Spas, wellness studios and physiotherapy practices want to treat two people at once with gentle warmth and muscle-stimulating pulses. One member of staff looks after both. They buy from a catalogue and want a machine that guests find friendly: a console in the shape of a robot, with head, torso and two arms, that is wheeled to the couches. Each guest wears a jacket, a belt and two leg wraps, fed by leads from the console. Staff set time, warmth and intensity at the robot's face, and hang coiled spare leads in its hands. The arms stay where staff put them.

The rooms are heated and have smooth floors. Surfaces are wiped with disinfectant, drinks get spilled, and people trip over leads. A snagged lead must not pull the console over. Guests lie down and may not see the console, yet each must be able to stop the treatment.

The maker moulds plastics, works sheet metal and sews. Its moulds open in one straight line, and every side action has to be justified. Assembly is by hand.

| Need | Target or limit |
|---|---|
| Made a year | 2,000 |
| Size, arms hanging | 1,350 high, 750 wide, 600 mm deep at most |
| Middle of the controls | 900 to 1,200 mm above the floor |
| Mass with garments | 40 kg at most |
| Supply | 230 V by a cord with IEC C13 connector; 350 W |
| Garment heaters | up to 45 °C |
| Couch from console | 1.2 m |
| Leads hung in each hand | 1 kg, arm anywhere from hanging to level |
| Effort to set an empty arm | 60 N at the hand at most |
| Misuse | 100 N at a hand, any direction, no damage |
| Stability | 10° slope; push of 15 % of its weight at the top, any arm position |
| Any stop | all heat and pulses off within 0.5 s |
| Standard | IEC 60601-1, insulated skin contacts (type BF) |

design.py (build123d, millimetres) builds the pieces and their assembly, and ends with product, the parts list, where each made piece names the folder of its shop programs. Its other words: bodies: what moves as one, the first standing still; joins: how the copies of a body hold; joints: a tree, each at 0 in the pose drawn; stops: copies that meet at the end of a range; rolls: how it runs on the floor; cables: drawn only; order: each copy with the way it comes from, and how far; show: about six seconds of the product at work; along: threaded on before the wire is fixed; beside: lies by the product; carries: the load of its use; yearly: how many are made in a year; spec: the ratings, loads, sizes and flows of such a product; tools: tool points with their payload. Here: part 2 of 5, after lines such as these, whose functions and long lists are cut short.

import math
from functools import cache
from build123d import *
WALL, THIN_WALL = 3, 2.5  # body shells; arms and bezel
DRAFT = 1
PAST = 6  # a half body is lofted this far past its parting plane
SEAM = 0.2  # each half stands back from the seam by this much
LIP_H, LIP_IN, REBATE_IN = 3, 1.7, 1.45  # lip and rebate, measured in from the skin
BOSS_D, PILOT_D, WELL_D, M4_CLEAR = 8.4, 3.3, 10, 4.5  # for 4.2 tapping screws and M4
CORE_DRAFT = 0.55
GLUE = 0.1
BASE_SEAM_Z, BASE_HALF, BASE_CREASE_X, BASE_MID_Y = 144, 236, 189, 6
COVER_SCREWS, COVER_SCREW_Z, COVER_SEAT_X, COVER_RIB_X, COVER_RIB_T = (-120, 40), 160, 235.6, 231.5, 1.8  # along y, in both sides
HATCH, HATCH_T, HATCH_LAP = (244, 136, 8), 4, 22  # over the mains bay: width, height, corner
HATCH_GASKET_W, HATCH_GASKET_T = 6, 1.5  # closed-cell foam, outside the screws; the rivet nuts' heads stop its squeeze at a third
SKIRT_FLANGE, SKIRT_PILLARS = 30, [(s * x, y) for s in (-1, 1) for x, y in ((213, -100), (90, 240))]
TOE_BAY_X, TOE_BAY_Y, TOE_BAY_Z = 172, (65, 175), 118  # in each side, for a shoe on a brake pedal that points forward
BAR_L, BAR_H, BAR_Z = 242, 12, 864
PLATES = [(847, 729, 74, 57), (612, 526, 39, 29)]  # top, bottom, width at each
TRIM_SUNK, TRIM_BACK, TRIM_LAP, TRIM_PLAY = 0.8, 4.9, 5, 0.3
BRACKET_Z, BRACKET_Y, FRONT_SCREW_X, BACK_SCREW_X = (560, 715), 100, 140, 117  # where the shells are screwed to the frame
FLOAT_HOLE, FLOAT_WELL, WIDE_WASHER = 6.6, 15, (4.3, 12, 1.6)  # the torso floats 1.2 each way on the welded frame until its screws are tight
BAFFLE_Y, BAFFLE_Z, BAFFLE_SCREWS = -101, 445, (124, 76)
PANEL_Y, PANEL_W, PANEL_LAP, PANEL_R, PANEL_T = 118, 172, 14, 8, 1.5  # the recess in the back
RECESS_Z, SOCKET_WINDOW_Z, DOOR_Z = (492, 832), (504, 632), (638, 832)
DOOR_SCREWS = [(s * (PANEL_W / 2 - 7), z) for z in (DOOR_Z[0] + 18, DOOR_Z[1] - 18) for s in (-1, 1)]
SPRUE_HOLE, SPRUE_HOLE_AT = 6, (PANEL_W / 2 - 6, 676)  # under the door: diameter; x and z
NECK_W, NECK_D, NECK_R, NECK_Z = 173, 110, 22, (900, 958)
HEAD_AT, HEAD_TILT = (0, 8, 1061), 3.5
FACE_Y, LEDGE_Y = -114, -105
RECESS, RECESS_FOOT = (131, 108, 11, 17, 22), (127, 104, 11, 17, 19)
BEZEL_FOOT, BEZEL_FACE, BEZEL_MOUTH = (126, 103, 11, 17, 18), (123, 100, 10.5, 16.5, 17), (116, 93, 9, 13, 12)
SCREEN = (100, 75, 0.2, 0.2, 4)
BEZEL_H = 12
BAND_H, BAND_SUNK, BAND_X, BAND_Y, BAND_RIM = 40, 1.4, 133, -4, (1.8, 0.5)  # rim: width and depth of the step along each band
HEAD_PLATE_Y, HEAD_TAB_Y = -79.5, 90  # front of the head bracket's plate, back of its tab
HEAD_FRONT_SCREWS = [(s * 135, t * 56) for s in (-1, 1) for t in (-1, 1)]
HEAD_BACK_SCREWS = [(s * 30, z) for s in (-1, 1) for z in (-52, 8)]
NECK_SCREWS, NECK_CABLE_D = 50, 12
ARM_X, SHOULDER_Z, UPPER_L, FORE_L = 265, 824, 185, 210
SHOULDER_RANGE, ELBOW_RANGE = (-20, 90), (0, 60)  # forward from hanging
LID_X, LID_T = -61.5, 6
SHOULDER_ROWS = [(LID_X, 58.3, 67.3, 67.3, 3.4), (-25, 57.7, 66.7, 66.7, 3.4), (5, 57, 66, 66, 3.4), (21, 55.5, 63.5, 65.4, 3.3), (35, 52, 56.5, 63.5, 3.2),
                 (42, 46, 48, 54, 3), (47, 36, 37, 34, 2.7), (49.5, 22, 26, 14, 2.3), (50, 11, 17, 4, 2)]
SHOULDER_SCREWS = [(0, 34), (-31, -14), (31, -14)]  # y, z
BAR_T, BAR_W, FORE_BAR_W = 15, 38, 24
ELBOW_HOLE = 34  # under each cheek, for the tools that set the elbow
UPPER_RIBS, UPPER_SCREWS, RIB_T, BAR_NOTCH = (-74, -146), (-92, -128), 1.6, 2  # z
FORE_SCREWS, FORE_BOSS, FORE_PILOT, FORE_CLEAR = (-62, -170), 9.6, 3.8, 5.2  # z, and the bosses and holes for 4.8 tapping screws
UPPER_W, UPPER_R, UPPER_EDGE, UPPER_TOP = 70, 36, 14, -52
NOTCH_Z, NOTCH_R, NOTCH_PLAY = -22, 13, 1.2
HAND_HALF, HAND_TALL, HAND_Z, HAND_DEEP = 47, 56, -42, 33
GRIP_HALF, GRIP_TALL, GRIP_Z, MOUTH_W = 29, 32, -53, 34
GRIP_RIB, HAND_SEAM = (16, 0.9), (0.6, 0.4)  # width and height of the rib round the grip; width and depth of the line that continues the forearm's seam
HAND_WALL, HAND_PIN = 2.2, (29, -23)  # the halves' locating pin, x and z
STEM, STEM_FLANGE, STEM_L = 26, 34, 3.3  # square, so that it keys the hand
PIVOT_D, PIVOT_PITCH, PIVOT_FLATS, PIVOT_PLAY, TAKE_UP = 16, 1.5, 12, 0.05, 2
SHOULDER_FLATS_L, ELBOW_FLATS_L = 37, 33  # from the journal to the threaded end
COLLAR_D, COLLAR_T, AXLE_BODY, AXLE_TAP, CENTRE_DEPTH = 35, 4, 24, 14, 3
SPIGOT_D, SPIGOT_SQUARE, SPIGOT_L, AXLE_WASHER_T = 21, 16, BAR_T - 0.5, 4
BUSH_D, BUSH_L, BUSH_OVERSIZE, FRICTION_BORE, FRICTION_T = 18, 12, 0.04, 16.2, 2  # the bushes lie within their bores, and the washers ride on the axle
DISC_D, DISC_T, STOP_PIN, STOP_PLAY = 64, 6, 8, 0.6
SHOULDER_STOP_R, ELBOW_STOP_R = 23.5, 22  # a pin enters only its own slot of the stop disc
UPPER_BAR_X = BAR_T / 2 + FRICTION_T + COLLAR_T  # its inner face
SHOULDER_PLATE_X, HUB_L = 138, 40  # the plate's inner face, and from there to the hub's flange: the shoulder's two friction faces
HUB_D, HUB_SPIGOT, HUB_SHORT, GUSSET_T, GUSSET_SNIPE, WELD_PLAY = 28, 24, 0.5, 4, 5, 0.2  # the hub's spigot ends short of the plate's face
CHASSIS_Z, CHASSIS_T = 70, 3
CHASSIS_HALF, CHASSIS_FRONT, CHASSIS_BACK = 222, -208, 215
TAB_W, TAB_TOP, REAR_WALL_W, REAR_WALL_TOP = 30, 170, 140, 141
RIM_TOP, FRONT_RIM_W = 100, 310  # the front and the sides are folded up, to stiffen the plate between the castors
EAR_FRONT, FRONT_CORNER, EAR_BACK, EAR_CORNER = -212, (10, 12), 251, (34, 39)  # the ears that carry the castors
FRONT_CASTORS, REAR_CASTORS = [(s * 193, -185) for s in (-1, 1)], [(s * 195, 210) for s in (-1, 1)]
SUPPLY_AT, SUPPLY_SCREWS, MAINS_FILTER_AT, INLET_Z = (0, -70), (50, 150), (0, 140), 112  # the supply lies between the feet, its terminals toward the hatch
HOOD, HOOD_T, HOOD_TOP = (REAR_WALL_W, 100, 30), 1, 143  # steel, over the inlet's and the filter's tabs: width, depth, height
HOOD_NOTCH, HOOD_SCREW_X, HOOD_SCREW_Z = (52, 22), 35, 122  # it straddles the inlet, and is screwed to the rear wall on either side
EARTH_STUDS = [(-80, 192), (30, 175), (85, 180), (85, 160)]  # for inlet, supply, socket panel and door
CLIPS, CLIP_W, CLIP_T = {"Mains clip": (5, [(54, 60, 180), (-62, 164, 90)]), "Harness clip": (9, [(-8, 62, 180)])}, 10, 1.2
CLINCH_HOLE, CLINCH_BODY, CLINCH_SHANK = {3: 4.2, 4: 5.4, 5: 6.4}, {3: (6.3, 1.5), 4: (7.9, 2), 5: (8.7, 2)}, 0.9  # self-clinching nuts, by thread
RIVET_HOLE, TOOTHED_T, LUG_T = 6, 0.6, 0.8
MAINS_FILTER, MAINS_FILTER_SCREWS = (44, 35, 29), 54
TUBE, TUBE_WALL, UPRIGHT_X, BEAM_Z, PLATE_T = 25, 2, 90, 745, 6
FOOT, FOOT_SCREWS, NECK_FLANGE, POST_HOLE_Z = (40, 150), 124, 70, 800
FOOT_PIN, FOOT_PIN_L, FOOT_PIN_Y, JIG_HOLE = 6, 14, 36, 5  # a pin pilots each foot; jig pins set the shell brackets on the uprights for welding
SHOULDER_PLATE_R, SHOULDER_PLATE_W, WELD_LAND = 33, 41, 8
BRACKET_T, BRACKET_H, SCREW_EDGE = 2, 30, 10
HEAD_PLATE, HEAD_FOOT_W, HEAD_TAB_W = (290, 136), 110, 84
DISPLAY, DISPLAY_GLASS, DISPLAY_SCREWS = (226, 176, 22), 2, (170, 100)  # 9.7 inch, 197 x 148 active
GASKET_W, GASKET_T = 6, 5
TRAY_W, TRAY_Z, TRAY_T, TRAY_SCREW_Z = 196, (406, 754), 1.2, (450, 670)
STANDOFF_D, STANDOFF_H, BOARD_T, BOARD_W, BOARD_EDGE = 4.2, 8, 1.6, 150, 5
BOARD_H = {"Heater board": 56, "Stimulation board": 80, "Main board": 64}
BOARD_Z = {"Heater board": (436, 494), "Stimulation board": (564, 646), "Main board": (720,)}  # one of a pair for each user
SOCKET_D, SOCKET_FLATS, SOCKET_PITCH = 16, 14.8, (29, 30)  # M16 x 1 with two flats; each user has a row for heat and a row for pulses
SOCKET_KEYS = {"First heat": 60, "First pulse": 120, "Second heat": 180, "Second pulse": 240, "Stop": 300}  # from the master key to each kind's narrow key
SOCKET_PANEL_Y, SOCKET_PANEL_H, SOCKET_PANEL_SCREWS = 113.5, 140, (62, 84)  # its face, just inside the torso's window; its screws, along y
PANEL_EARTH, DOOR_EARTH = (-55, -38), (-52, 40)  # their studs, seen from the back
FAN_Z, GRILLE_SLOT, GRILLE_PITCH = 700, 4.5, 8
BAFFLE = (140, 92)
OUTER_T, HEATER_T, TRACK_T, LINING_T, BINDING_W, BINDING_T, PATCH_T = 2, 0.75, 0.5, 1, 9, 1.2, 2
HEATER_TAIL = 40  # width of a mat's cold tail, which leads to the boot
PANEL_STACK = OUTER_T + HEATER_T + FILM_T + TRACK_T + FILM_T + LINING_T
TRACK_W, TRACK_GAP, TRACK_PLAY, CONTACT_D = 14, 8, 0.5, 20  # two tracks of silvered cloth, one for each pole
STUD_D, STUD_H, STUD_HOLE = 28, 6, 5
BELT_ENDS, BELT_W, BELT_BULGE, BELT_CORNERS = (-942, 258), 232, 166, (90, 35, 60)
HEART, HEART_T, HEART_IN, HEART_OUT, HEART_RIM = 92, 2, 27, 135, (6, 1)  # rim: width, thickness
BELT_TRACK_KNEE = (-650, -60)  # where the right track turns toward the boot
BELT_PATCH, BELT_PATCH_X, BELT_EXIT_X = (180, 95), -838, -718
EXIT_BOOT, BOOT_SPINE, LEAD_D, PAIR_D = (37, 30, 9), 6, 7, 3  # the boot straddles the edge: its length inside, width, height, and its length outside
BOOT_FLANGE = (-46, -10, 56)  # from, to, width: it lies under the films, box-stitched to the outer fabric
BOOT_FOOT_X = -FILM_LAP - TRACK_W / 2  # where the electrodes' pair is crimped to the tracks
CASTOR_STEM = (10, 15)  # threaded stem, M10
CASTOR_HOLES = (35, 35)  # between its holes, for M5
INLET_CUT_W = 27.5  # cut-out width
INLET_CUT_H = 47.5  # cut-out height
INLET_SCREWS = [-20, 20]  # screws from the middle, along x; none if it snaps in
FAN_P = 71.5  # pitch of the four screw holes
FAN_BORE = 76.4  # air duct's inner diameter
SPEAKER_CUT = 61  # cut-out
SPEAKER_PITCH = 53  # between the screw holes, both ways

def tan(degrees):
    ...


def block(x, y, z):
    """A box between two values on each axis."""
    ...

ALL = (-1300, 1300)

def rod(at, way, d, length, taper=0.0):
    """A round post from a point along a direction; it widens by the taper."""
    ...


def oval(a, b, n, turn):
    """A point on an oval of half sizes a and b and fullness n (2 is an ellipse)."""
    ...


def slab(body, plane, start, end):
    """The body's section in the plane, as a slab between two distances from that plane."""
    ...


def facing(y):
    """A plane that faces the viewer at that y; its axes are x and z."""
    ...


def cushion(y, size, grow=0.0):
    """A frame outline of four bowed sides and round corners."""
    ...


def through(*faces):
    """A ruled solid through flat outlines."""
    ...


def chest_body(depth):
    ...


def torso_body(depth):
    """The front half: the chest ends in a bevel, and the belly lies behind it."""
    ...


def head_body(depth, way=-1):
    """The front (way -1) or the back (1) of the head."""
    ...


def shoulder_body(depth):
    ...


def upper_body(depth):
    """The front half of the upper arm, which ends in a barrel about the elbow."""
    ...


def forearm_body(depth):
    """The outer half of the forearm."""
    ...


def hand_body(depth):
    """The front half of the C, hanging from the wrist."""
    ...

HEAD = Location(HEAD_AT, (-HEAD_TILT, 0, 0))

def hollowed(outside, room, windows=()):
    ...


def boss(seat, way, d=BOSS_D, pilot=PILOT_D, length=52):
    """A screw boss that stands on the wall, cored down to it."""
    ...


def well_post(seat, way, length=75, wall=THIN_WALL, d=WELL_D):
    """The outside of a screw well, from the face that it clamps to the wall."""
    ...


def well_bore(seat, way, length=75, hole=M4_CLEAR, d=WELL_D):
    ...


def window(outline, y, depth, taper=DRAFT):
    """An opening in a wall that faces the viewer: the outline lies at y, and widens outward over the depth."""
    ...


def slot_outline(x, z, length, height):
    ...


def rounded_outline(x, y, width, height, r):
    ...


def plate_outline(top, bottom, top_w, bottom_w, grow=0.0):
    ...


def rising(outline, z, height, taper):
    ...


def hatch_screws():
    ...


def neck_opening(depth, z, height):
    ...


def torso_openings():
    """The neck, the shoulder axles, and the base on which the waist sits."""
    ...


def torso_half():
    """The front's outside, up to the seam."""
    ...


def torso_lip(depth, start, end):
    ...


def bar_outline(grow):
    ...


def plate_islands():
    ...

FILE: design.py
def back_pocket(width, span, y, grow=0.0):
    """A pocket in the back between two heights, from y outward."""
    low, high = span
    return window(rounded_outline(0, (low + high) / 2, width + 2 * grow, high - low + 2 * grow, max(PANEL_R + grow, 4)), -y, 55, 3).mirror(Plane.XZ)


def torso_back_form():
    seats, inside = [(s * BACK_SCREW_X, BRACKET_Y, z) for s in (-1, 1) for z in BRACKET_Z], PANEL_Y - WALL
    with BuildPart() as room:
        add(torso_body(WALL).mirror(Plane.XZ))
        add([back_pocket(PANEL_W, RECESS_Z, inside, 1 + WALL), *(well_post(seat, (0, 1, 0), d=FLOAT_WELL) for seat in seats)], mode=Mode.SUBTRACT)
        add([rod((x, PANEL_Y - 12, z), (0, 1, 0), BOSS_D, 11, CORE_DRAFT) for x, z in DOOR_SCREWS], mode=Mode.SUBTRACT)
        add(torso_lip(REBATE_IN, -1, LIP_H + SEAM))
        add(torso_openings())
    windows = [back_pocket(PANEL_W, RECESS_Z, PANEL_Y, 1), back_pocket(PANEL_W, DOOR_Z, inside - 1, -PANEL_LAP),
               back_pocket(PANEL_W - 2 * PANEL_LAP, SOCKET_WINDOW_Z, inside - 1), *(well_bore(seat, (0, 1, 0), hole=FLOAT_HOLE, d=FLOAT_WELL) for seat in seats),
               *(rod((x, PANEL_Y + 1, z), (0, -1, 0), PILOT_D, 14, -CORE_DRAFT) for x, z in DOOR_SCREWS)]
    return torso_half().mirror(Plane.XZ), room.part, windows


def make_torso_back():
    outside, room, windows = torso_back_form()
    return hollowed(outside, room, [*windows, rod((SPRUE_HOLE_AT[0], PANEL_Y + 1, SPRUE_HOLE_AT[1]), (0, -1, 0), SPRUE_HOLE, WALL + 2)])


def trim_form(flange, islands):
    """Gold trim lies behind the chest's wall, and its islands rise into the windows."""
    with BuildPart() as outside:
        add(chest_body(WALL + GLUE) & flange)
        add([chest_body(TRIM_SUNK) & island for island in islands])
    return outside.part, chest_body(TRIM_BACK)


def chest_bar_form():
    return trim_form(window(slot_outline(0, BAR_Z, BAR_L + 2 * TRIM_LAP, BAR_H + TRIM_LAP), -75, 75, -CORE_DRAFT), [window(bar_outline(-TRIM_PLAY), -85, 60, -CORE_DRAFT)])


def make_chest_bar():
    return hollowed(*chest_bar_form())


def chest_inlay_form():
    (top, _, wide, _), (_, bottom, _, narrow) = PLATES
    return trim_form(window(plate_outline(top - 1, bottom + 2.5, wide + 2 * TRIM_LAP, narrow + 2 * TRIM_LAP, TRIM_LAP - 1), -120, 55, -CORE_DRAFT), plate_islands())


def make_chest_inlay():
    return hollowed(*chest_inlay_form())


# ---- Neck and head
def neck_screws():
    return [(s * NECK_SCREWS / 2, t * NECK_SCREWS / 2) for s in (-1, 1) for t in (-1, 1)]


def neck_collar_form():
    height = NECK_Z[1] - NECK_Z[0]
    outside = rising(rounded_outline(0, 0, NECK_W, NECK_D, NECK_R), 0, height, 1.2)
    room = rising(rounded_outline(0, 0, NECK_W - 2 * WALL, NECK_D - 2 * WALL, NECK_R - WALL), -1, height + 1 - WALL, 1.2)
    holes = [rod((x, y, height - WALL - 1), (0, 0, 1), d, WALL + 2) for x, y, d in [(0, 0, 2 * NECK_CABLE_D), *((x, y, 5.5) for x, y in neck_screws())]]
    return outside, room, holes


def make_neck_collar():
    return hollowed(*neck_collar_form())


def neck_notch():
    return neck_opening(NECK_D + 6, -150, 52)


def head_front_form():
    with BuildPart() as outside:
        add(head_body(0) & block(ALL, (-400, -SEAM), ALL))
        add(slab(head_body(LIP_IN), Plane.XZ, SEAM, SEAM - LIP_H))
    with BuildPart() as room:
        add(head_body(WALL))
        add(through(cushion(FACE_Y, RECESS, WALL), cushion(LEDGE_Y + WALL, RECESS_FOOT, THIN_WALL - 0.5)), mode=Mode.SUBTRACT)
        add([boss((x, HEAD_PLATE_Y, z), (0, -1, 0)) for x, z in HEAD_FRONT_SCREWS], mode=Mode.SUBTRACT)
        add(neck_notch())
    band, rim = (block((BAND_X - 8, 200), (-120, BAND_Y + TRIM_PLAY), (-BAND_H / 2 - wide, BAND_H / 2 + wide)).cut(head_body(deep)) for wide, deep in ((GLUE, BAND_SUNK), BAND_RIM))
    recess = band.fuse(rim)
    windows = [through(cushion(FACE_Y, RECESS), cushion(LEDGE_Y, RECESS_FOOT)), through(cushion(LEDGE_Y - 1, SCREEN, 9), cushion(LEDGE_Y + WALL + 1, SCREEN, 8.5))]
    return outside.part, room.part, [*windows, recess, recess.mirror(Plane.YZ)]


def make_head_front():
    return hollowed(*head_front_form())


def head_back_form():
    seats = [(x, HEAD_TAB_Y, z) for x, z in HEAD_BACK_SCREWS]
    with BuildPart() as room:
        add(head_body(WALL, 1))
        add([well_post(seat, (0, 1, 0)) for seat in seats], mode=Mode.SUBTRACT)
        add(slab(head_body(REBATE_IN), Plane.XZ, 1, -LIP_H - SEAM))
        add(neck_notch())
    return head_body(0, 1) & block(ALL, (SEAM, 400), ALL), room.part, [well_bore(seat, (0, 1, 0)) for seat in seats]


def make_head_back():
    return hollowed(*head_back_form())


def head_band_form():
    zone = window(rounded_outline(BAND_X + 49, 0, 100, BAND_H, 0.1), BAND_Y, 115, -CORE_DRAFT)
    return head_body(GLUE) & zone, head_body(BAND_SUNK - GLUE)


def make_head_band():
    return hollowed(*head_band_form())


def bezel_form():
    """Drawn with its back at y = 0."""
    face, lip = -BEZEL_H, -1.5
    outside = through(cushion(0, BEZEL_FOOT), cushion(face + 2, BEZEL_FOOT, -0.8), cushion(face, BEZEL_FACE))
    room = through(cushion(1, BEZEL_FOOT, -THIN_WALL), cushion(face + THIN_WALL, BEZEL_FOOT, -THIN_WALL - 0.9)).cut(
        through(cushion(face + 1, BEZEL_MOUTH, 2.6), cushion(0, SCREEN, 6), cushion(2, SCREEN, 5.8)))
    funnel = through(cushion(face - 1, BEZEL_MOUTH, 1), cushion(lip, SCREEN), cushion(1, SCREEN, -0.1))
    return outside, room, [funnel]


def make_bezel():
    return hollowed(*bezel_form())


# ---- Shoulder
def shoulder_cup_form():
    with BuildPart() as room:
        add(shoulder_body(THIN_WALL))
        add([boss((UPPER_BAR_X + BAR_T, y, z), (1, 0, 0)) for y, z in SHOULDER_SCREWS], mode=Mode.SUBTRACT)
        with BuildSketch(Plane.XY.offset(UPPER_TOP + 4)):  # the upper arm leaves by a notch in the bottom
            Polygon((-80, -UPPER_R - 2), (UPPER_W / 2 + 1, -UPPER_R - 0.7), (UPPER_W / 2 + 1, UPPER_R + 0.7), (-80, UPPER_R + 2), align=None)
            fillet(vertices().group_by(Axis.X)[-1], UPPER_EDGE)
        extrude(amount=-30)
    return shoulder_body(0) & block((LID_X + LID_T + SEAM, 100), ALL, ALL), room.part


def make_shoulder_cup():
    return hollowed(*shoulder_cup_form())


def shoulder_lid_form():
    _, a, b, _, n = SHOULDER_ROWS[0]
    rim, seats = LID_X + LID_T, [(UPPER_BAR_X, y, z) for y, z in SHOULDER_SCREWS]

    def ring(x, less):
        points = [Vector(x, *oval(a - less, b - less, n, 2 * math.pi * (k / 32 - 0.25))) for k in range(32)]
        return Face(Wire([Edge.make_spline(points, periodic=True, parameters=list(range(33)))]))

    posts = [well_post(seat, (-1, 0, 0), UPPER_BAR_X - LID_X - 1) for seat in seats]
    end = -UPPER_W / 2 - 1
    with BuildPart() as tongue:  # shuts the cup's notch
        with BuildSketch():
            Polygon((rim, -UPPER_R - 1.3), (rim, UPPER_R + 1.3), (end, UPPER_R + 0.9), (end, -UPPER_R - 0.9), align=None)
        extrude(amount=-2 * b)
        add(through(ring(rim, 0.3), ring(end, 0.9)), mode=Mode.INTERSECT)
    with BuildPart() as outside:
        add(through(ring(LID_X, 2), ring(LID_X + 2, 0.3), ring(rim, 0.1)))
        add(through(ring(rim, THIN_WALL + 0.4), ring(rim + LIP_H, THIN_WALL + 0.5)))
        add([*posts, tongue.part])
    with BuildPart() as room:
        add(through(ring(LID_X + THIN_WALL, 4.3), ring(end + 1, 3.7)))
        add(posts, mode=Mode.SUBTRACT)
    windows = [rod((LID_X - 1, 0, 0), (1, 0, 0), AXLE_BODY + 1, THIN_WALL + 2), *(well_bore(seat, (-1, 0, 0), UPPER_BAR_X - LID_X + 1) for seat in seats)]
    return outside.part, room.part, windows


def make_shoulder_lid():
    return hollowed(*shoulder_lid_form())


# ---- Upper arm: both halves are drawn facing the viewer
def notch(x, z, depth):
    """A slot from the seam, between two values of x at its floor and two of z; it opens toward the seam."""
    (left, right), draft = sorted(x), (depth + 1) * tan(DRAFT)
    return Solid.extrude(Face(Wire.make_polygon([(left, -depth, z[0]), (right, -depth, z[0]), (right + draft, 1, z[0]), (left - draft, 1, z[0])])), (0, 0, z[1] - z[0]))


def upper_room(posts, slot):
    with BuildPart() as room:
        add(upper_body(THIN_WALL))
        for z in UPPER_RIBS:  # each rib holds the bar by a notch in its edge, on either side
            with BuildSketch(Plane.YZ):
                Polygon((-5, z - RIB_T / 2), (-5, z + RIB_T / 2), (-UPPER_R, z + RIB_T / 2 + 0.3), (-UPPER_R, z - RIB_T / 2 - 0.3), align=None)
            extrude(amount=UPPER_W / 2, both=True, mode=Mode.SUBTRACT)
            for s in (-1, 1):
                add(notch((s * (UPPER_BAR_X - 0.15), s * (UPPER_BAR_X + BAR_T + 0.15)), (z - RIB_T, z + RIB_T), BAR_W / 2 - BAR_NOTCH + 0.1))
        add(posts, mode=Mode.SUBTRACT)
        add(notch((-BAR_T / 2 - 1.2, BAR_T / 2 + 1.2), (-UPPER_L - UPPER_R - 1, -UPPER_L + 2), slot))  # the forearm's bar swings here
        add(rod((-UPPER_W, 0, -UPPER_L), (1, 0, 0), ELBOW_HOLE, 2 * UPPER_W))
    return room.part


def upper_arm_front_form():
    return upper_body(0) & block(ALL, (-100, 0), ALL), upper_room([boss((0, 0, z), (0, -1, 0)) for z in UPPER_SCREWS], UPPER_R + 1)


def make_upper_arm_front():
    return hollowed(*upper_arm_front_form())


def upper_arm_back_form():
    seats = [(0, 0, z) for z in UPPER_SCREWS]
    return (upper_body(0) & block(ALL, (-100, 0), ALL), upper_room([well_post(seat, (0, -1, 0)) for seat in seats], FORE_BAR_W / 2 + 2),
            [well_bore(seat, (0, -1, 0), UPPER_R + 2) for seat in seats])


def make_upper_arm_back():
    return hollowed(*upper_arm_back_form())


# ---- Forearm: both halves are drawn on the +x side of the seam
def above_wrist(depth):
    with BuildPart() as zone:
        with BuildSketch(facing(100)):
            Polygon((-20, depth - FORE_L - 20 * tan(CORE_DRAFT)), (100, depth - FORE_L + 100 * tan(CORE_DRAFT)), (100, 100), (-20, 100), align=None)
        extrude(amount=200)
    return zone.part


def forearm_halves(posts):
    half = UPPER_W / 2 + NOTCH_PLAY
    with BuildPart() as room:
        add(forearm_body(THIN_WALL) & above_wrist(THIN_WALL))
        add(posts, mode=Mode.SUBTRACT)
        with BuildSketch(facing(100)):  # between the cheeks
            Polygon((-PAST, NOTCH_Z - 0.5), (half, NOTCH_Z + 0.5), (half, 50), (-PAST, 50), align=None)
            fillet(vertices().group_by(Axis.X)[-1].sort_by(Axis.Y)[0], NOTCH_R)
        extrude(amount=200)
        add(block((-1, STEM / 2 + 0.15), (-STEM / 2 - 0.15, STEM / 2 + 0.15), (-FORE_L - 1, -FORE_L + WALL + 1)))
    return forearm_body(0) & above_wrist(0) & block((0, 100), ALL, ALL), room.part


def forearm_outer_form():
    return forearm_halves([boss((BAR_T / 2, 0, z), (1, 0, 0), FORE_BOSS, FORE_PILOT) for z in FORE_SCREWS])


def make_forearm_outer():
    return hollowed(*forearm_outer_form())


def forearm_inner_form():
    seats = [(BAR_T / 2, 0, z) for z in FORE_SCREWS]
    return *forearm_halves([well_post(seat, (1, 0, 0)) for seat in seats]), [well_bore(seat, (1, 0, 0), 50, FORE_CLEAR) for seat in seats]


def make_forearm_inner():
    return hollowed(*forearm_inner_form())


# ---- Hand: two of these make one; the pin of each enters the socket of the other
def hand_half_form():
    def square(size, low, high, draft=CORE_DRAFT):
        return window(rounded_outline(0, (low + high) / 2, size, high - low, 0.6), 0, size / 2, -draft)

    x, z = HAND_PIN
    with BuildPart() as outside:
        add(hand_body(0) & block(ALL, (-100, 0), ALL))
        add([square(STEM, -2, STEM_L + 1), square(STEM_FLANGE, STEM_L - 0.3, STEM_L + HAND_WALL)])
        add(rod((x, 0, z), (0, 1, 0), 2.8, LIP_H))
    with BuildPart() as room:
        add(hand_body(HAND_WALL))
        add([rod((x, 0, z), (0, -1, 0), 3.4, HAND_DEEP, CORE_DRAFT), rod((x, 0, z), (0, 1, 0), 2.8, LIP_H)], mode=Mode.SUBTRACT)
        add(rod((-x, 0, z), (0, -1, 0), 6, HAND_DEEP, CORE_DRAFT).cut(rod((-x, 0, z), (0, -1, 0), 3, HAND_DEEP, -CORE_DRAFT)), mode=Mode.SUBTRACT)
        add(square(STEM - 2 * HAND_WALL, -6, STEM_L + 2 * HAND_WALL).fuse(block((HAND_WALL - STEM / 2, STEM / 2 - HAND_WALL), (0, 1), (-6, STEM_L + 2 * HAND_WALL))))
    wide, deep = HAND_SEAM
    return outside.part, room.part, [block((-wide / 2, wide / 2), (-HAND_DEEP - 1, deep - HAND_DEEP), (GRIP_Z, 0))]


def make_hand_half():
    return hollowed(*hand_half_form())


# ======== Sheet, plate, tube and turned pieces
TOP_Z = CHASSIS_Z + CHASSIS_T
K_FACTOR = 0.38  # the inner radius of every bend is one thickness


def allowance(angle, t, radius=None):
    """The length of a bend in the flat. Cloth is folded round a radius of its own, about its middle."""
    return math.radians(angle) * (radius + t / 2 if radius else t * (1 + K_FACTOR))


def bend_line(outer_face, t):
    """Where a square bend lies in the flat, for the outside of its flange to stand at outer_face."""
    return outer_face - 2 * t + allowance(90, t) / 2


def flange_reach(height, t):
    """How far beyond a square bend's line a height above the sheet's underside lies in the flat."""
    return allowance(90, t) / 2 + height - 2 * t


def sheet(flat, t, bends=(), drilled=()):
    """A flat blank, folded up along each bend (from, to, angle, and for cloth a radius; the flange lies to the left) and drilled (at, along, diameter)."""
    with BuildPart() as piece:
        extrude(flat, t, dir=(0, 0, 1))
        for start, end, angle, *radius in bends:
            line = Vector(end) - Vector(start)
            plane, half, span = Plane(start, line, (0, 0, 1)), allowance(angle, t, *radius) / 2, (-1, line.length + 1)
            axis = Axis(plane.from_local_coords((0, -half, t + max([t, *radius]))), line)
            beyond = piece.part.intersect(plane.location * block(span, (-half, 1000), (-1, t + 1))).solids()
            roots = [f for s in beyond for f in s.faces() if abs(plane.to_local_coords(f.center()).Y + half) < 0.001]
            flanges = [(s & plane.location * block(span, (half, 1000), (-1, t + 1))).translate(plane.y_dir * -2 * half).rotate(axis, angle) for s in beyond]
            add(plane.location * block(span, (-half, 1000), (-1, t + 1)), mode=Mode.SUBTRACT)
            add([*(Solid.revolve(f, angle, axis) for f in roots), *flanges])
        if drilled:
            add([rod(Vector(at) - Vector(way) * 0.5, way, d, t + 1) for at, way, d in drilled], mode=Mode.SUBTRACT)
    return piece.part


def grid(pitch, centre=(0, 0)):
    return [(centre[0] + s * pitch[0] / 2, centre[1] + t * pitch[1] / 2) for s in (-1, 1) for t in (-1, 1)]


def from_top(points, t, d):
    return [((x, y, t), (0, 0, -1), d) for x, y in points]


# ---- Chassis
def clip_places(name):
    return [Pos(x, y, TOP_Z) * Rot(0, 0, turn) for x, y, turn in CLIPS[name][1]]


def clip_reach(name):
    """From the wires to the screw."""
    return CLIPS[name][0] / 2 + CLIP_T + CLIP_W / 2


def clip_holes():
    return [tuple((place * Pos(clip_reach(name), 0)).position)[:2] for name in CLIPS for place in clip_places(name)]


def foot_holes():
    return [(s * UPRIGHT_X, t * FOOT_SCREWS / 2) for s in (-1, 1) for t in (-1, 1)]


def mains_filter_holes():
    return [(MAINS_FILTER_AT[0] + s * MAINS_FILTER_SCREWS / 2, MAINS_FILTER_AT[1]) for s in (-1, 1)]


def castor_holes():
    return [hole for at in FRONT_CASTORS for hole in grid(CASTOR_HOLES, at)]


def cover_nuts():
    return [((s * (COVER_RIB_X - CHASSIS_T), y, COVER_SCREW_Z), (-s, 0, 0)) for s in (-1, 1) for y in COVER_SCREWS]


def chassis_bends():
    side, back, front = (bend_line(face, CHASSIS_T) for face in (COVER_RIB_X, CHASSIS_BACK, -CHASSIS_FRONT))
    first, last = COVER_SCREWS[0] - TAB_W / 2, COVER_SCREWS[-1] + TAB_W / 2
    return [((FRONT_RIM_W / 2, -front), (-FRONT_RIM_W / 2, -front), 90), ((-REAR_WALL_W / 2, back), (REAR_WALL_W / 2, back), 90),
            ((side, last), (side, first), 90), ((-side, first), (-side, last), 90)]

def chassis_flat():
    t, room = CHASSIS_T, 2 * WALL
    side, back, front = (bend_line(face, t) for face in (COVER_RIB_X, CHASSIS_BACK, -CHASSIS_FRONT))
    tab, wall, rim = side + flange_reach(TAB_TOP - CHASSIS_Z, t), back + flange_reach(REAR_WALL_TOP - CHASSIS_Z, t), flange_reach(RIM_TOP - CHASSIS_Z, t)
    nose, rear, (near, far) = CHASSIS_FRONT + 3 * t, CHASSIS_BACK - 3 * t, TOE_BAY_Y
    right = [(FRONT_RIM_W / 2, -front - rim), (FRONT_RIM_W / 2, nose), (FRONT_RIM_W / 2 + 2 * t, nose), (FRONT_RIM_W / 2 + 2 * t, EAR_FRONT),
             (CHASSIS_HALF - FRONT_CORNER[0], EAR_FRONT), (CHASSIS_HALF, EAR_FRONT + FRONT_CORNER[1]),
             (CHASSIS_HALF, EAR_BACK - EAR_CORNER[1]), (CHASSIS_HALF - EAR_CORNER[0], EAR_BACK), (REAR_WALL_W / 2 + 2 * t, EAR_BACK),
             (REAR_WALL_W / 2 + 2 * t, rear), (REAR_WALL_W / 2, rear), (REAR_WALL_W / 2, wall)]
    with BuildSketch() as flat:
        Polygon(*right, *[(-x, y) for x, y in right[::-1]], align=None)
        with Locations(*[(0, y) for y in COVER_SCREWS]):
            RectangleRounded(2 * tab, TAB_W, 4)
        with Locations((0, sum(COVER_SCREWS) / 2)):
            Rectangle(2 * (side + rim), COVER_SCREWS[1] - COVER_SCREWS[0])
        with Locations(*[(s * BASE_HALF, (near + far) / 2) for s in (-1, 1)]):  # round the skirt's toe bays
            RectangleRounded(2 * (BASE_HALF - TOE_BAY_X + room), far - near + 2 * room, 10, mode=Mode.SUBTRACT)
        with Locations((0, back + flange_reach(INLET_Z - CHASSIS_Z, t))):  # IEC 60320 C14 inlet with switch and fuse
            RectangleRounded(INLET_CUT_H, INLET_CUT_W, 1.5, mode=Mode.SUBTRACT)
        with Locations(*REAR_CASTORS):
            Circle((CASTOR_STEM[0] + 0.5) / 2, mode=Mode.SUBTRACT)
        with Locations(*castor_holes()):
            Circle(CLINCH_HOLE[5] / 2, mode=Mode.SUBTRACT)
        with Locations(*foot_holes()):
            Circle(7 / 2, mode=Mode.SUBTRACT)
        with Locations((-UPRIGHT_X, FOOT_PIN_Y)):  # a hole and a slot for the feet's pins
            Circle((FOOT_PIN + 0.4) / 2, mode=Mode.SUBTRACT)
        with Locations((UPRIGHT_X, FOOT_PIN_Y)):
            SlotCenterToCenter(2, FOOT_PIN + 0.4, mode=Mode.SUBTRACT)
        with Locations(*grid(SUPPLY_SCREWS, SUPPLY_AT), *[(s * HOOD_SCREW_X, back + flange_reach(HOOD_SCREW_Z - CHASSIS_Z, t)) for s in (-1, 1)]):
            Circle(M4_CLEAR / 2, mode=Mode.SUBTRACT)
        with Locations(*SKIRT_PILLARS, *mains_filter_holes(), *clip_holes(),
                       *[(s * (side + flange_reach(COVER_SCREW_Z - CHASSIS_Z, t)), y) for s in (-1, 1) for y in COVER_SCREWS]):
            Circle(CLINCH_HOLE[4] / 2, mode=Mode.SUBTRACT)
        with Locations(*EARTH_STUDS):
            Circle(4 / 2, mode=Mode.SUBTRACT)
    return flat.sketch.face()


def chassis_taps():
    return [((0, CHASSIS_BACK, INLET_Z - CHASSIS_Z + z), (0, -1, 0), 3) for z in INLET_SCREWS]


def make_chassis():
    return sheet(chassis_flat(), CHASSIS_T, chassis_bends(), chassis_taps())


def base_hatch_flat():
    with BuildSketch() as flat:
        RectangleRounded(*HATCH)
        with Locations(*hatch_screws()):
            Circle(5 / 2, mode=Mode.SUBTRACT)
    return flat.sketch.face()


def make_base_hatch():
    return sheet(base_hatch_flat(), HATCH_T)


def hatch_gasket_flat():
    wide, high, r = HATCH
    with BuildSketch() as flat:
        RectangleRounded(wide, high, r)
        RectangleRounded(wide - 2 * HATCH_GASKET_W, high - 2 * HATCH_GASKET_W, r / 2, mode=Mode.SUBTRACT)
    return flat.sketch.face()


def make_hatch_gasket():
    return sheet(hatch_gasket_flat(), HATCH_GASKET_T)  # drawn free; the hatch squeezes it


def mains_hood_bends():
    (x, y), (a, b) = (bend_line(size / 2, HOOD_T) for size in HOOD[:2]), (size / 2 - 4 * HOOD_T for size in HOOD[:2])
    return [((x, b), (x, -b), 90), ((-x, -b), (-x, b), 90), ((a, -y), (-a, -y), 90), ((-a, y), (a, y), 90)]


def mains_hood_flat():
    """A tray, drawn as it lies on its top."""
    sides, _, ends, _ = mains_hood_bends()
    (x, b), (a, y), reach = sides[0], map(abs, ends[0]), flange_reach(HOOD[2], HOOD_T)
    with BuildSketch() as flat:
        RectangleRounded(2 * (x + reach), 2 * b, 3)
        RectangleRounded(2 * a, 2 * (y + reach), 3)
        with Locations((0, y + reach)):
            RectangleRounded(HOOD_NOTCH[0], 2 * HOOD_NOTCH[1], 3, mode=Mode.SUBTRACT)
        with Locations(*[(s * HOOD_SCREW_X, y + flange_reach(HOOD_TOP - HOOD_SCREW_Z, HOOD_T)) for s in (-1, 1)]):
            Circle(CLINCH_HOLE[4] / 2, mode=Mode.SUBTRACT)
    return flat.sketch.face()


def make_mains_hood():
    return sheet(mains_hood_flat(), HOOD_T, mains_hood_bends())


# ---- Welded frame
UPRIGHT_L = BEAM_Z - TOP_Z - PLATE_T
BEAM_L = 2 * (SHOULDER_PLATE_X + HUB_L - COLLAR_T)
NECK_POST_L = NECK_Z[1] - WALL - PLATE_T - BEAM_Z - TUBE
TUBE_R = 3


def tube(length, drilled=()):
    """Square tube along z, with holes (at, along, diameter, depth)."""
    with BuildPart() as piece:
        with BuildSketch():
            RectangleRounded(TUBE, TUBE, TUBE_R)
            RectangleRounded(TUBE - 2 * TUBE_WALL, TUBE - 2 * TUBE_WALL, TUBE_R - TUBE_WALL, mode=Mode.SUBTRACT)
        extrude(amount=length)
        if drilled:
            add([rod(*hole) for hole in drilled], mode=Mode.SUBTRACT)
    return piece.part


def upright_holes():
    foot = TOP_Z + PLATE_T
    return [*(((0, TUBE / 2, z - foot), (0, -1, 0), RIVET_HOLE, 3 * TUBE_WALL) for z in TRAY_SCREW_Z),
            *(((TUBE / 2, 0, z - foot), (-1, 0, 0), JIG_HOLE, TUBE + 2 * TUBE_WALL) for z in BRACKET_Z)]


def make_upright():
    return tube(UPRIGHT_L, upright_holes())


def make_shoulder_beam():
    return tube(BEAM_L)


def neck_post_holes():
    return [((0, TUBE / 2, POST_HOLE_Z - BEAM_Z - TUBE), (0, -1, 0), NECK_CABLE_D, 4 * TUBE_WALL)]


def make_neck_post():
    return tube(NECK_POST_L, neck_post_holes())


def frame_foot_flat():
    with BuildSketch() as flat:
        RectangleRounded(*FOOT, 8)
        Circle(4, mode=Mode.SUBTRACT)  # vents the upright
    return flat.sketch.face()


def frame_foot_taps():
    return from_top([(0, s * FOOT_SCREWS / 2) for s in (-1, 1)], PLATE_T, 6)


def frame_foot_bores():
    return from_top([(0, FOOT_PIN_Y)], PLATE_T, FOOT_PIN)


def make_frame_foot():
    return sheet(frame_foot_flat(), PLATE_T, drilled=frame_foot_taps() + frame_foot_bores())


def neck_flange_flat():
    with BuildSketch() as flat:
        RectangleRounded(NECK_FLANGE, NECK_FLANGE, 8)
        Circle(NECK_CABLE_D / 2 + 0.5, mode=Mode.SUBTRACT)  # clears the cable bush
    return flat.sketch.face()


def neck_flange_taps():
    return from_top(neck_screws(), PLATE_T, 5)


def make_neck_flange():
    return sheet(neck_flange_flat(), PLATE_T, drilled=neck_flange_taps())


# Plates and bars of the arms are drawn about their upper axis with x up and y to the back.
def stop_pin_at(radius, turn):
    return radius * math.cos(math.radians(turn)), radius * math.sin(math.radians(turn))


SHOULDER_PIN, ELBOW_PIN = stop_pin_at(SHOULDER_STOP_R, sum(SHOULDER_RANGE) / 2), stop_pin_at(ELBOW_STOP_R, 180 - sum(ELBOW_RANGE) / 2)
REAM_STOCK, LEAD_IN = 1, 0.5


def pivot_plate(flat, t, seats, holes=()):
    """Drilled, with a lead-in on both faces of each seat for a bush or a spring pin."""
    with BuildPart() as plate:
        add(sheet(flat, t, drilled=[*seats, *holes]))
        chamfer(plate.edges().filter_by(GeomType.CIRCLE).filter_by(lambda e: e.is_closed and any(math.isclose(2 * e.radius, d) for *_, d in seats)), LEAD_IN)
    return plate.part


def shoulder_plate_flat():
    low = BEAM_Z - WELD_LAND - SHOULDER_Z
    with BuildSketch() as flat:
        Circle(SHOULDER_PLATE_R)
        with Locations((low / 2, 0)):
            RectangleRounded(-low, SHOULDER_PLATE_W, 4)
        fillet(flat.vertices().filter_by(lambda v: abs(math.hypot(v.X, v.Y) - SHOULDER_PLATE_R) < 0.01 and v.X < 0), 10)
        Circle((HUB_SPIGOT + WELD_PLAY) / 2, mode=Mode.SUBTRACT)
        with Locations((BEAM_Z + TUBE / 2 - SHOULDER_Z, 0)):  # the beam runs through it
            RectangleRounded(TUBE + 2 * WELD_PLAY, TUBE + 2 * WELD_PLAY, TUBE_R, mode=Mode.SUBTRACT)
    return flat.sketch.face()


def shoulder_plate_seats():
    return from_top([SHOULDER_PIN], PLATE_T, STOP_PIN)


def make_shoulder_plate():
    return pivot_plate(shoulder_plate_flat(), PLATE_T, shoulder_plate_seats())


def hub_profile():
    """Radius and z from the spigot's end to the flange, whose friction face is at z = 0."""
    end, step = HUB_L - HUB_SHORT, HUB_L - PLATE_T
    return [(HUB_SPIGOT / 2 - LEAD_IN, end), (HUB_SPIGOT / 2, end - LEAD_IN), (HUB_SPIGOT / 2, step), (HUB_D / 2, step), (HUB_D / 2, COLLAR_T),
            (COLLAR_D / 2, COLLAR_T), (COLLAR_D / 2, 0)]


def make_shoulder_hub():
    """Reamed for its two bushes once the frame is welded."""
    with BuildPart() as hub:
        with BuildSketch(Plane.XZ):
            Polygon((BUSH_D / 2, 0), *hub_profile()[::-1], (BUSH_D / 2, HUB_L - HUB_SHORT), align=None)
            chamfer(vertices().group_by(Axis.X)[0], LEAD_IN)
        revolve(axis=Axis.Z)
    return hub.part


def shoulder_gusset_flat():
    """It stands on the beam, against the plate and under the hub; two corners are sniped for the welds."""
    with BuildSketch() as flat:
        Rectangle(HUB_L - PLATE_T - COLLAR_T - GUSSET_T, SHOULDER_Z - HUB_D / 2 - BEAM_Z - TUBE, align=(Align.MIN, Align.MIN))
        chamfer(flat.vertices().group_by(Axis.X)[0], GUSSET_SNIPE)
    return flat.sketch.face()


def make_shoulder_gusset():
    return sheet(shoulder_gusset_flat(), GUSSET_T)


# A shell bracket is a U on an upright; its flanges carry the torso's front and back.
BRACKET_X = UPRIGHT_X + TUBE / 2


def shell_bracket_bends():
    line = bend_line(BRACKET_Y, BRACKET_T)
    return [((-BRACKET_H / 2, line), (BRACKET_H / 2, line), 90), ((BRACKET_H / 2, -line), (-BRACKET_H / 2, -line), 90)]


def shell_bracket_flat():
    line = bend_line(BRACKET_Y, BRACKET_T)
    front, back = -line - flange_reach(FRONT_SCREW_X - BRACKET_X, BRACKET_T), line + flange_reach(BACK_SCREW_X - BRACKET_X, BRACKET_T)
    with BuildSketch() as flat:
        with Locations((0, (front + back) / 2)):
            RectangleRounded(BRACKET_H, back - front + 2 * SCREW_EDGE, 4)
        Circle(JIG_HOLE / 2, mode=Mode.SUBTRACT)
        with Locations((0, front)):
            Circle(FLOAT_HOLE / 2, mode=Mode.SUBTRACT)
        with Locations(*[(0, y) for y in SOCKET_PANEL_SCREWS]):  # the lower pair carry the socket panel
            SlotCenterToCenter(2, 5, rotation=90, mode=Mode.SUBTRACT)
        with Locations((0, back)):
            Circle(CLINCH_HOLE[4] / 2, mode=Mode.SUBTRACT)
    return flat.sketch.face()


def make_shell_bracket():
    return sheet(shell_bracket_flat(), BRACKET_T, shell_bracket_bends())


# ---- Head bracket: a foot on the neck, a plate for display and face, and a tab for the back of the head
def in_bracket(x, y, z):
    """A point of the head, seen from the bracket's foot."""
    return (HEAD * Pos(x, y, z)).position - Vector(0, 0, NECK_Z[1])


def head_bracket_leg(way):
    """Bend line, bend angle, and the flat's y for a height in the head, of the plate (way -1) or the tab (1)."""
    t, angle = BRACKET_T, 90 - way * HEAD_TILT
    face = in_bracket(0, HEAD_TAB_Y if way > 0 else HEAD_PLATE_Y, 0)
    normal = (HEAD * Pos(0, way, 0)).position - HEAD.position
    centre = face.Y - (2 * t + normal.Z * (2 * t - face.Z)) / normal.Y
    knee = (HEAD.inverse() * Pos(0, centre, NECK_Z[1] + 2 * t)).position.Z
    return centre + way * allowance(angle, t) / 2, angle, lambda z: centre + way * (allowance(angle, t) + z - knee)


def head_bracket_bends():
    (front, front_angle, _), (back, back_angle, _) = head_bracket_leg(-1), head_bracket_leg(1)
    return [((-HEAD_TAB_W / 2, back), (HEAD_TAB_W / 2, back), back_angle), ((HEAD_PLATE[0] / 2, front), (-HEAD_PLATE[0] / 2, front), front_angle)]


def head_bracket_flat():
    plate, tab = head_bracket_leg(-1)[2], head_bracket_leg(1)[2]
    tab_top = tab(max(z for _, z in HEAD_BACK_SCREWS) + SCREW_EDGE)
    with BuildSketch() as flat:
        with Locations((0, plate(0))):
            RectangleRounded(*HEAD_PLATE, 12)
        with Locations((0, (plate(0) + NECK_FLANGE / 2) / 2)):
            RectangleRounded(HEAD_FOOT_W, NECK_FLANGE / 2 - plate(0), 8)
        with Locations((0, tab_top / 2)):
            RectangleRounded(HEAD_TAB_W, tab_top, 6)
        with Locations((0, plate(0))):  # the display's socket and its warm back
            RectangleRounded(DISPLAY_SCREWS[0] - 40, DISPLAY_SCREWS[1] - 20, 10, mode=Mode.SUBTRACT)
        with Locations(*[(x, plate(z)) for x, z in HEAD_FRONT_SCREWS + grid(DISPLAY_SCREWS)]):
            Circle(M4_CLEAR / 2, mode=Mode.SUBTRACT)
        with Locations(*[(x, tab(z)) for x, z in HEAD_BACK_SCREWS]):
            Circle(CLINCH_HOLE[4] / 2, mode=Mode.SUBTRACT)
        with Locations(*neck_screws()):
            Circle(5.5 / 2, mode=Mode.SUBTRACT)
        Circle(NECK_CABLE_D / 2, mode=Mode.SUBTRACT)
    return flat.sketch.face()


def make_head_bracket():
    return sheet(head_bracket_flat(), BRACKET_T, head_bracket_bends())


# ---- Arms
KEY_PLAY = 0.3


def keyed_hole(d, flats):
    """Round, and cut off by flats that are so far apart along x and y."""
    with BuildSketch() as hole:
        Circle((d + KEY_PLAY) / 2)
        Rectangle(flats[0] + KEY_PLAY, flats[1] + KEY_PLAY, mode=Mode.INTERSECT)
    return hole.sketch


UPPER_BAR_EARS = [(z, y) for y, z in SHOULDER_SCREWS]


def upper_bar_flat():
    with BuildSketch() as flat:
        with BuildLine():
            Polyline(*UPPER_BAR_EARS, close=True)
        make_face()
        offset(amount=SCREW_EDGE)
        with Locations((-UPPER_L / 2, 0)):
            SlotCenterToCenter(UPPER_L, BAR_W)
        with Locations(*[(sum(UPPER_RIBS) / 2, s * BAR_W / 2) for s in (-1, 1)]):  # the upper arm's ribs lie in the ends of this waist
            Rectangle(UPPER_RIBS[0] - UPPER_RIBS[1] + RIB_T + 0.6, 2 * BAR_NOTCH, mode=Mode.SUBTRACT)
        with Locations((0, 0), (-UPPER_L, 0)):
            add(keyed_hole(SPIGOT_D, (SPIGOT_SQUARE, SPIGOT_SQUARE)), mode=Mode.SUBTRACT)
    return flat.sketch.face()


def upper_bar_holes():
    return from_top(UPPER_BAR_EARS, BAR_T, FORE_CLEAR)


def make_upper_arm_bar():
    return sheet(upper_bar_flat(), BAR_T, drilled=upper_bar_holes())


def forearm_bar_flat():
    with BuildSketch() as flat:
        Circle(DISC_D / 2)
        with Locations((FORE_SCREWS[-1] / 2, 0)):
            SlotCenterToCenter(-FORE_SCREWS[-1], FORE_BAR_W)
        fillet(flat.vertices().filter_by(lambda v: abs(abs(v.Y) - FORE_BAR_W / 2) < 0.01 and v.X > -DISC_D), 3)
        Circle((BUSH_D - REAM_STOCK) / 2, mode=Mode.SUBTRACT)
    return flat.sketch.face()


def forearm_bar_seats():
    return [*from_top([(0, 0)], BAR_T, BUSH_D), *from_top([ELBOW_PIN], BAR_T, STOP_PIN)]


def forearm_bar_holes():
    return from_top([(z, 0) for z in FORE_SCREWS], BAR_T, FORE_CLEAR)


def make_forearm_bar():
    return pivot_plate(forearm_bar_flat(), BAR_T, forearm_bar_seats(), forearm_bar_holes())


def stop_disc_flat():
    """The long slot stops the shoulder, the short one the elbow."""
    with BuildSketch() as flat:
        Circle(DISC_D / 2)
        add(keyed_hole(PIVOT_D, (2 * PIVOT_D, PIVOT_FLATS)), mode=Mode.SUBTRACT)
        for middle, radius, (low, high) in ((0, SHOULDER_STOP_R, SHOULDER_RANGE), (180, ELBOW_STOP_R, ELBOW_RANGE)):
            short = math.degrees(0.45 * STOP_PLAY / radius)
            with BuildLine(mode=Mode.PRIVATE) as path:
                CenterArc((0, 0), radius, middle - (high - low) / 2 + short, high - low - 2 * short)
            SlotArc(path.wire(), STOP_PIN + STOP_PLAY, mode=Mode.SUBTRACT)
    return flat.sketch.face()


def make_stop_disc():
    return sheet(stop_disc_flat(), DISC_T)


SHOULDER_COLLAR = SHOULDER_PLATE_X + HUB_L + FRICTION_T - ARM_X  # the collars' faces, from the arm's middle plane
ELBOW_COLLAR = BAR_T / 2 + FRICTION_T
EDGE = 0.8


def axle_sizes(collar, bearing, flats):
    """The collar's place, and from the collar to the journal's end and to the threaded end."""
    journal = bearing + 2 * FRICTION_T - TAKE_UP
    return collar, journal, journal + flats


AXLES = {"Shoulder axle": axle_sizes(SHOULDER_COLLAR, HUB_L, SHOULDER_FLATS_L), "Elbow axle": axle_sizes(ELBOW_COLLAR, BAR_T, ELBOW_FLATS_L)}


def axle_profile(collar, journal, shank):
    """Radius and z from the threaded end to the spigot; the collar's friction face is at z = 0."""
    r, back = PIVOT_D / 2, collar - UPPER_BAR_X
    body, spigot = [(AXLE_BODY / 2, -COLLAR_T), (AXLE_BODY / 2, back)] if back < -COLLAR_T else [], SPIGOT_D / 2
    return [(r - 1.2, shank), (r, shank - 1.2), (r, journal), (r - PIVOT_PLAY / 2, journal - 0.1), (r - PIVOT_PLAY / 2, 0), (COLLAR_D / 2, 0),
            (COLLAR_D / 2, -COLLAR_T), *body, (spigot, back), (spigot, back - SPIGOT_L + EDGE), (spigot - EDGE, back - SPIGOT_L)]


def axle(collar, journal, shank, centred=False):
    profile = axle_profile(collar, journal, shank)
    end = profile[-1][1]
    with BuildPart() as piece:
        with BuildSketch(Plane.XZ):
            Polygon((0, end), *profile[::-1], (0, shank), align=None)
        revolve(axis=Axis.Z)
        for s in (-1, 1):  # two flats key the stop disc, and a square the arm's bar
            across, beyond, spigot = (-SPIGOT_D, SPIGOT_D), (s * SPIGOT_SQUARE / 2, s * SPIGOT_D), (end, end + SPIGOT_L)
            add([block(across, (s * PIVOT_FLATS / 2, s * PIVOT_D), (journal, shank)), block(across, beyond, spigot), block(beyond, across, spigot)], mode=Mode.SUBTRACT)
        add(rod((0, 0, end), (0, 0, 1), 8, AXLE_TAP), mode=Mode.SUBTRACT)  # M8
        add(rod((0, 0, end), (0, 0, 1), 6.8, AXLE_TAP + 4), mode=Mode.SUBTRACT)
        if centred:  # for the lathe's tailstock
            add(Solid.make_cone(CENTRE_DEPTH * tan(30), 0, CENTRE_DEPTH, Plane((0, 0, shank), z_dir=(0, 0, -1))), mode=Mode.SUBTRACT)
    return piece.part


def make_shoulder_axle():
    return axle(*AXLES["Shoulder axle"], centred=True)


def make_elbow_axle():
    return axle(*AXLES["Elbow axle"])


# ---- Tray, panels and boards; the tray and the door are drawn as seen from the back
def board_holes(name, centre=(0, 0)):
    return grid((BOARD_W - 2 * BOARD_EDGE, BOARD_H[name] - 2 * BOARD_EDGE), centre)


TRAY_MID = sum(TRAY_Z) / 2


def standoff_spots():
    return [p for name, levels in BOARD_Z.items() for z in levels for p in board_holes(name, (0, z - TRAY_MID))]


def tray_screws():
    return [(s * UPRIGHT_X, z - TRAY_MID) for s in (-1, 1) for z in TRAY_SCREW_Z]


def board_tray_flat():
    with BuildSketch() as flat:
        RectangleRounded(TRAY_W, TRAY_Z[1] - TRAY_Z[0], 5)
        with Locations(*standoff_spots()):
            Circle(STANDOFF_D / 2, mode=Mode.SUBTRACT)
        with Locations(*tray_screws()):
            Circle(M4_CLEAR / 2, mode=Mode.SUBTRACT)
    return flat.sketch.face()


def make_board_tray():
    return sheet(board_tray_flat(), TRAY_T)


def board(name):
    with BuildPart() as piece:
        with BuildSketch():
            Rectangle(BOARD_W, BOARD_H[name])
            with Locations(*board_holes(name)):
                Circle(3.2 / 2, mode=Mode.SUBTRACT)
        extrude(amount=BOARD_T)
    return piece.part


def make_main_board():
    return board("Main board")


def make_heater_board():
    return board("Heater board")


def make_stimulation_board():
    return board("Stimulation board")


SOCKET_PANEL_Z = sum(SOCKET_WINDOW_Z) / 2


def socket_spots(kind):
    """Seen from the back: a row of four for each kind of garment plug, and the two hand stops beside the upper rows."""
    across, up = SOCKET_PITCH
    if kind == "Stop":
        return [(-2 * across, (user + 0.5) * up) for user in (0, 1)]
    return [((k - 1) * across, (list(SOCKET_KEYS).index(kind) - 1.5) * up) for k in range(4)]


def socket_panel_bends():
    line, half = bend_line(BRACKET_X, PANEL_T), SOCKET_PANEL_H / 2
    return [((line, half), (line, -half), 90), ((-line, -half), (-line, half), 90)]


def socket_panel_flat():
    """A U between the lower shell brackets, drawn as seen from the front. It is wired with the torso's back off, and stays when that is drawn off."""
    line, half, level = bend_line(BRACKET_X, PANEL_T), SOCKET_PANEL_H / 2, BRACKET_Z[0] - SOCKET_PANEL_Z
    nuts = [line + flange_reach(SOCKET_PANEL_Y - y, PANEL_T) for y in SOCKET_PANEL_SCREWS]
    root, tip = line + SCREW_EDGE, max(nuts) + SCREW_EDGE
    right = [(root, -half), (tip, level - BRACKET_H / 2), (tip, level + BRACKET_H / 2), (root, half)]
    with BuildSketch() as flat:
        Polygon(*right, *[(-x, y) for x, y in right[::-1]], align=None)
        with Locations(*[(-x, y) for kind in SOCKET_KEYS for x, y in socket_spots(kind)]):
            add(keyed_hole(SOCKET_D, (SOCKET_FLATS, 2 * SOCKET_D)), mode=Mode.SUBTRACT)
        with Locations(*[(s * x, level) for s in (-1, 1) for x in nuts]):
            Circle(CLINCH_HOLE[4] / 2, mode=Mode.SUBTRACT)
        with Locations((-PANEL_EARTH[0], PANEL_EARTH[1])):
            Circle(4 / 2, mode=Mode.SUBTRACT)
    return flat.sketch.face()


def make_socket_panel():
    return sheet(socket_panel_flat(), PANEL_T, socket_panel_bends())


def service_door_flat():
    middle = sum(DOOR_Z) / 2
    with BuildSketch() as flat:
        RectangleRounded(PANEL_W, DOOR_Z[1] - DOOR_Z[0], PANEL_R)
        with Locations(*[(x, z - middle) for x, z in DOOR_SCREWS]):
            Circle(M4_CLEAR / 2, mode=Mode.SUBTRACT)
        with Locations(*grid((FAN_P, FAN_P), (0, FAN_Z - middle))):  # 80 mm fan
            Circle(M4_CLEAR / 2, mode=Mode.SUBTRACT)
        with Locations(DOOR_EARTH):
            Circle(4 / 2, mode=Mode.SUBTRACT)
        for k in range(-4, 5):
            with Locations((0, FAN_Z - middle + k * GRILLE_PITCH)):
                SlotOverall(2 * math.sqrt((FAN_BORE / 2) ** 2 - (k * GRILLE_PITCH) ** 2), GRILLE_SLOT, mode=Mode.SUBTRACT)
    return flat.sketch.face()


def make_service_door():
    return sheet(service_door_flat(), PANEL_T)


def speaker_baffle_flat():
    with BuildSketch() as flat:
        RectangleRounded(*BAFFLE, 6)
        Circle(SPEAKER_CUT / 2, mode=Mode.SUBTRACT)
        with Locations(*grid(BAFFLE_SCREWS)):
            Circle(M4_CLEAR / 2, mode=Mode.SUBTRACT)
        with Locations(*grid((SPEAKER_PITCH, SPEAKER_PITCH))):
            Circle(CLINCH_HOLE[3] / 2, mode=Mode.SUBTRACT)
    return flat.sketch.face()


def make_speaker_baffle():
    return sheet(speaker_baffle_flat(), PANEL_T)


def display_gasket_flat():
    with BuildSketch() as flat:
        RectangleRounded(2 * (SCREEN[0] + 1 + GASKET_W), 2 * (SCREEN[1] + 1 + GASKET_W), 11)
        RectangleRounded(2 * (SCREEN[0] + 1), 2 * (SCREEN[1] + 1), 5, mode=Mode.SUBTRACT)
    return flat.sketch.face()


def make_display_gasket():
    return sheet(display_gasket_flat(), GASKET_T)  # drawn free; the bezel squeezes it


# ======== Garments: padded outer fabric with a loop face for the hook patches, a sealed heater mat, two tracks between insulating films,
# a lining that carries the contacts, and a binding round the edge
def cornered(corners):
    """An outline through corners (x, y, radius)."""
    with BuildSketch() as outline:
        with BuildLine():
            FilletPolyline(*[(x, y) for x, y, _ in corners], radius=[r for *_, r in corners], close=True)
        make_face()
    face = outline.sketch.face()
    return face if face.normal_at().Z > 0 else -face


def grown(outline, amount):
    face = Face(outline.outer_wire().offset_2d(amount))
    return face if face.normal_at().Z > 0 else -face


def punched(outline, studs, contacts=()):
    with BuildSketch() as flat:
        add(outline)
        for spots, d in ((studs, STUD_HOLE), (contacts, CONTACT_D)):
            if spots:
                with Locations(*spots):
                    Circle(d / 2, mode=Mode.SUBTRACT)
    return flat.sketch.face()


def spot(place):
    return tuple(place.position)[:2]


def on_edge(corners, along, inside=0.0, s=1):
    """A place so far along and inside the edge between two corners of an outline, or of its mirror image (s -1); its x looks outward."""
    start, end = (Vector(s * x, y) for x, y, _ in corners)
    way = (end - start).normalized()
    out = Vector(way.Y, -way.X) * s
    return Plane(start + way * along - out * inside, out, (0, 0, 1)).location


def boot_foot(boot, side=0, back=0.0):
    """The middle of the foot of a boot's cap, or the end of the track on one side of it."""
    return spot(boot * Pos(BOOT_FOOT_X - back, side * (TRACK_W + TRACK_GAP) / 2))


def track(way, studs=(), play=0.0):
    """A strip through the points."""
    strip = Face(Wire.make_polygon(way, close=False).offset_2d(TRACK_W / 2 + play))
    return punched(strip if strip.normal_at().Z > 0 else -strip, studs)


def film(corners, outline):
    """Its tab runs out to the garment's edge, in the boot's throat."""
    with BuildSketch() as flat:
        add(cornered(corners))
        add(outline, mode=Mode.INTERSECT)
    return flat.sketch.face()


def seal(outline, ways):
    """A film's outline, with a window for each track."""
    with BuildSketch() as flat:
        add(outline)
        add([track(way, play=TRACK_PLAY) for way in ways], mode=Mode.SUBTRACT)
    return flat.sketch.face()


def boot_plan():
    long, wide, _ = EXIT_BOOT
    with BuildSketch() as plan:
        with Locations((BOOT_SPINE, 0)):
            Rectangle(long + BOOT_SPINE, wide, align=(Align.MAX, Align.CENTER))
        fillet(plan.vertices().group_by(Axis.X)[0], wide / 2 - 1)
        fillet(plan.vertices().group_by(Axis.X)[-1], 4)
    return plan.sketch.face()


def notched(outline, boot):
    """The outer fabric, cut out for the boot's tongue."""
    with BuildSketch() as flat:
        add(outline)
        add(boot * boot_plan(), mode=Mode.SUBTRACT)
    return flat.sketch.face()


def binding(outline, boot, top=BINDING_T):
    """Tape folded round the edge of a stack of panels; it begins and ends at the boot."""
    with BuildPart() as tape:
        extrude(grown(outline, BINDING_T), PANEL_STACK + top, dir=(0, 0, 1))
        extrude(outline, PANEL_STACK, dir=(0, 0, 1), mode=Mode.SUBTRACT)
        for opening in (grown(outline, -BINDING_W), boot * boot_plan()):
            extrude(opening, PANEL_STACK + top, dir=(0, 0, 1), mode=Mode.SUBTRACT)
    return tape.part


def flipped(corners):
    return [(-x, y, r) for x, y, r in corners]


def heater_mat(zone, boot, reach, aside=0):
    """The heated zone and its cold tail, which reaches inward from the boot's flange and then aside."""
    edge = BOOT_FLANGE[0]
    with BuildSketch() as flat:
        add(cornered(zone))
        with Locations(boot * Pos(edge - reach, -HEATER_TAIL / 2)):
            Rectangle(reach, HEATER_TAIL, align=(Align.MIN, Align.MIN))
            if aside:
                Rectangle(HEATER_TAIL, aside, align=(Align.MIN, Align.MIN))
    return flat.sketch.face()


def fold(x, way, width, t, radius):
    """A half turn that begins at x, and folds back what lies that way (1 or -1)."""
    line = x + way * allowance(180, t, radius) / 2
    return (line, way * width / 2), (line, -way * width / 2), 180, radius


# ---- Belt, drawn about the middle of its pads
@cache
def belt_flat():
    tail, nose, waist = BELT_CORNERS
    with BuildSketch() as flat:
        with Locations((sum(BELT_ENDS) / 2, 0)):
            Rectangle(BELT_ENDS[1] - BELT_ENDS[0], BELT_W)
        fillet(flat.vertices().group_by(Axis.X)[0], tail)
        fillet(flat.vertices().group_by(Axis.X)[-1], nose)
        Circle(BELT_BULGE)
        fillet(flat.vertices().filter_by(lambda v: abs(math.hypot(v.X, v.Y) - BELT_BULGE) < 0.01), waist)
    return flat.sketch.face()


BELT_BOOT = Pos(BELT_EXIT_X, -BELT_W / 2) * Rot(0, 0, -90)
PADS = [Rot(0, 0, turn) * Pos(0, reach) for turn, reach in ((0, HEART_IN), (90, HEART_IN), (90, HEART_OUT), (270, HEART_OUT), (270, HEART_IN), (180, HEART_IN))]
PAD_CONTACTS = [spot(pad * Pos(0, HEART / 2)) for pad in PADS]
BELT_WAYS = [[*PAD_CONTACTS[:2], boot_foot(BELT_BOOT, -1, BELT_W / 2 + BOOT_FOOT_X), boot_foot(BELT_BOOT, -1)], [*PAD_CONTACTS[3:], BELT_TRACK_KNEE, boot_foot(BELT_BOOT, 1)]]
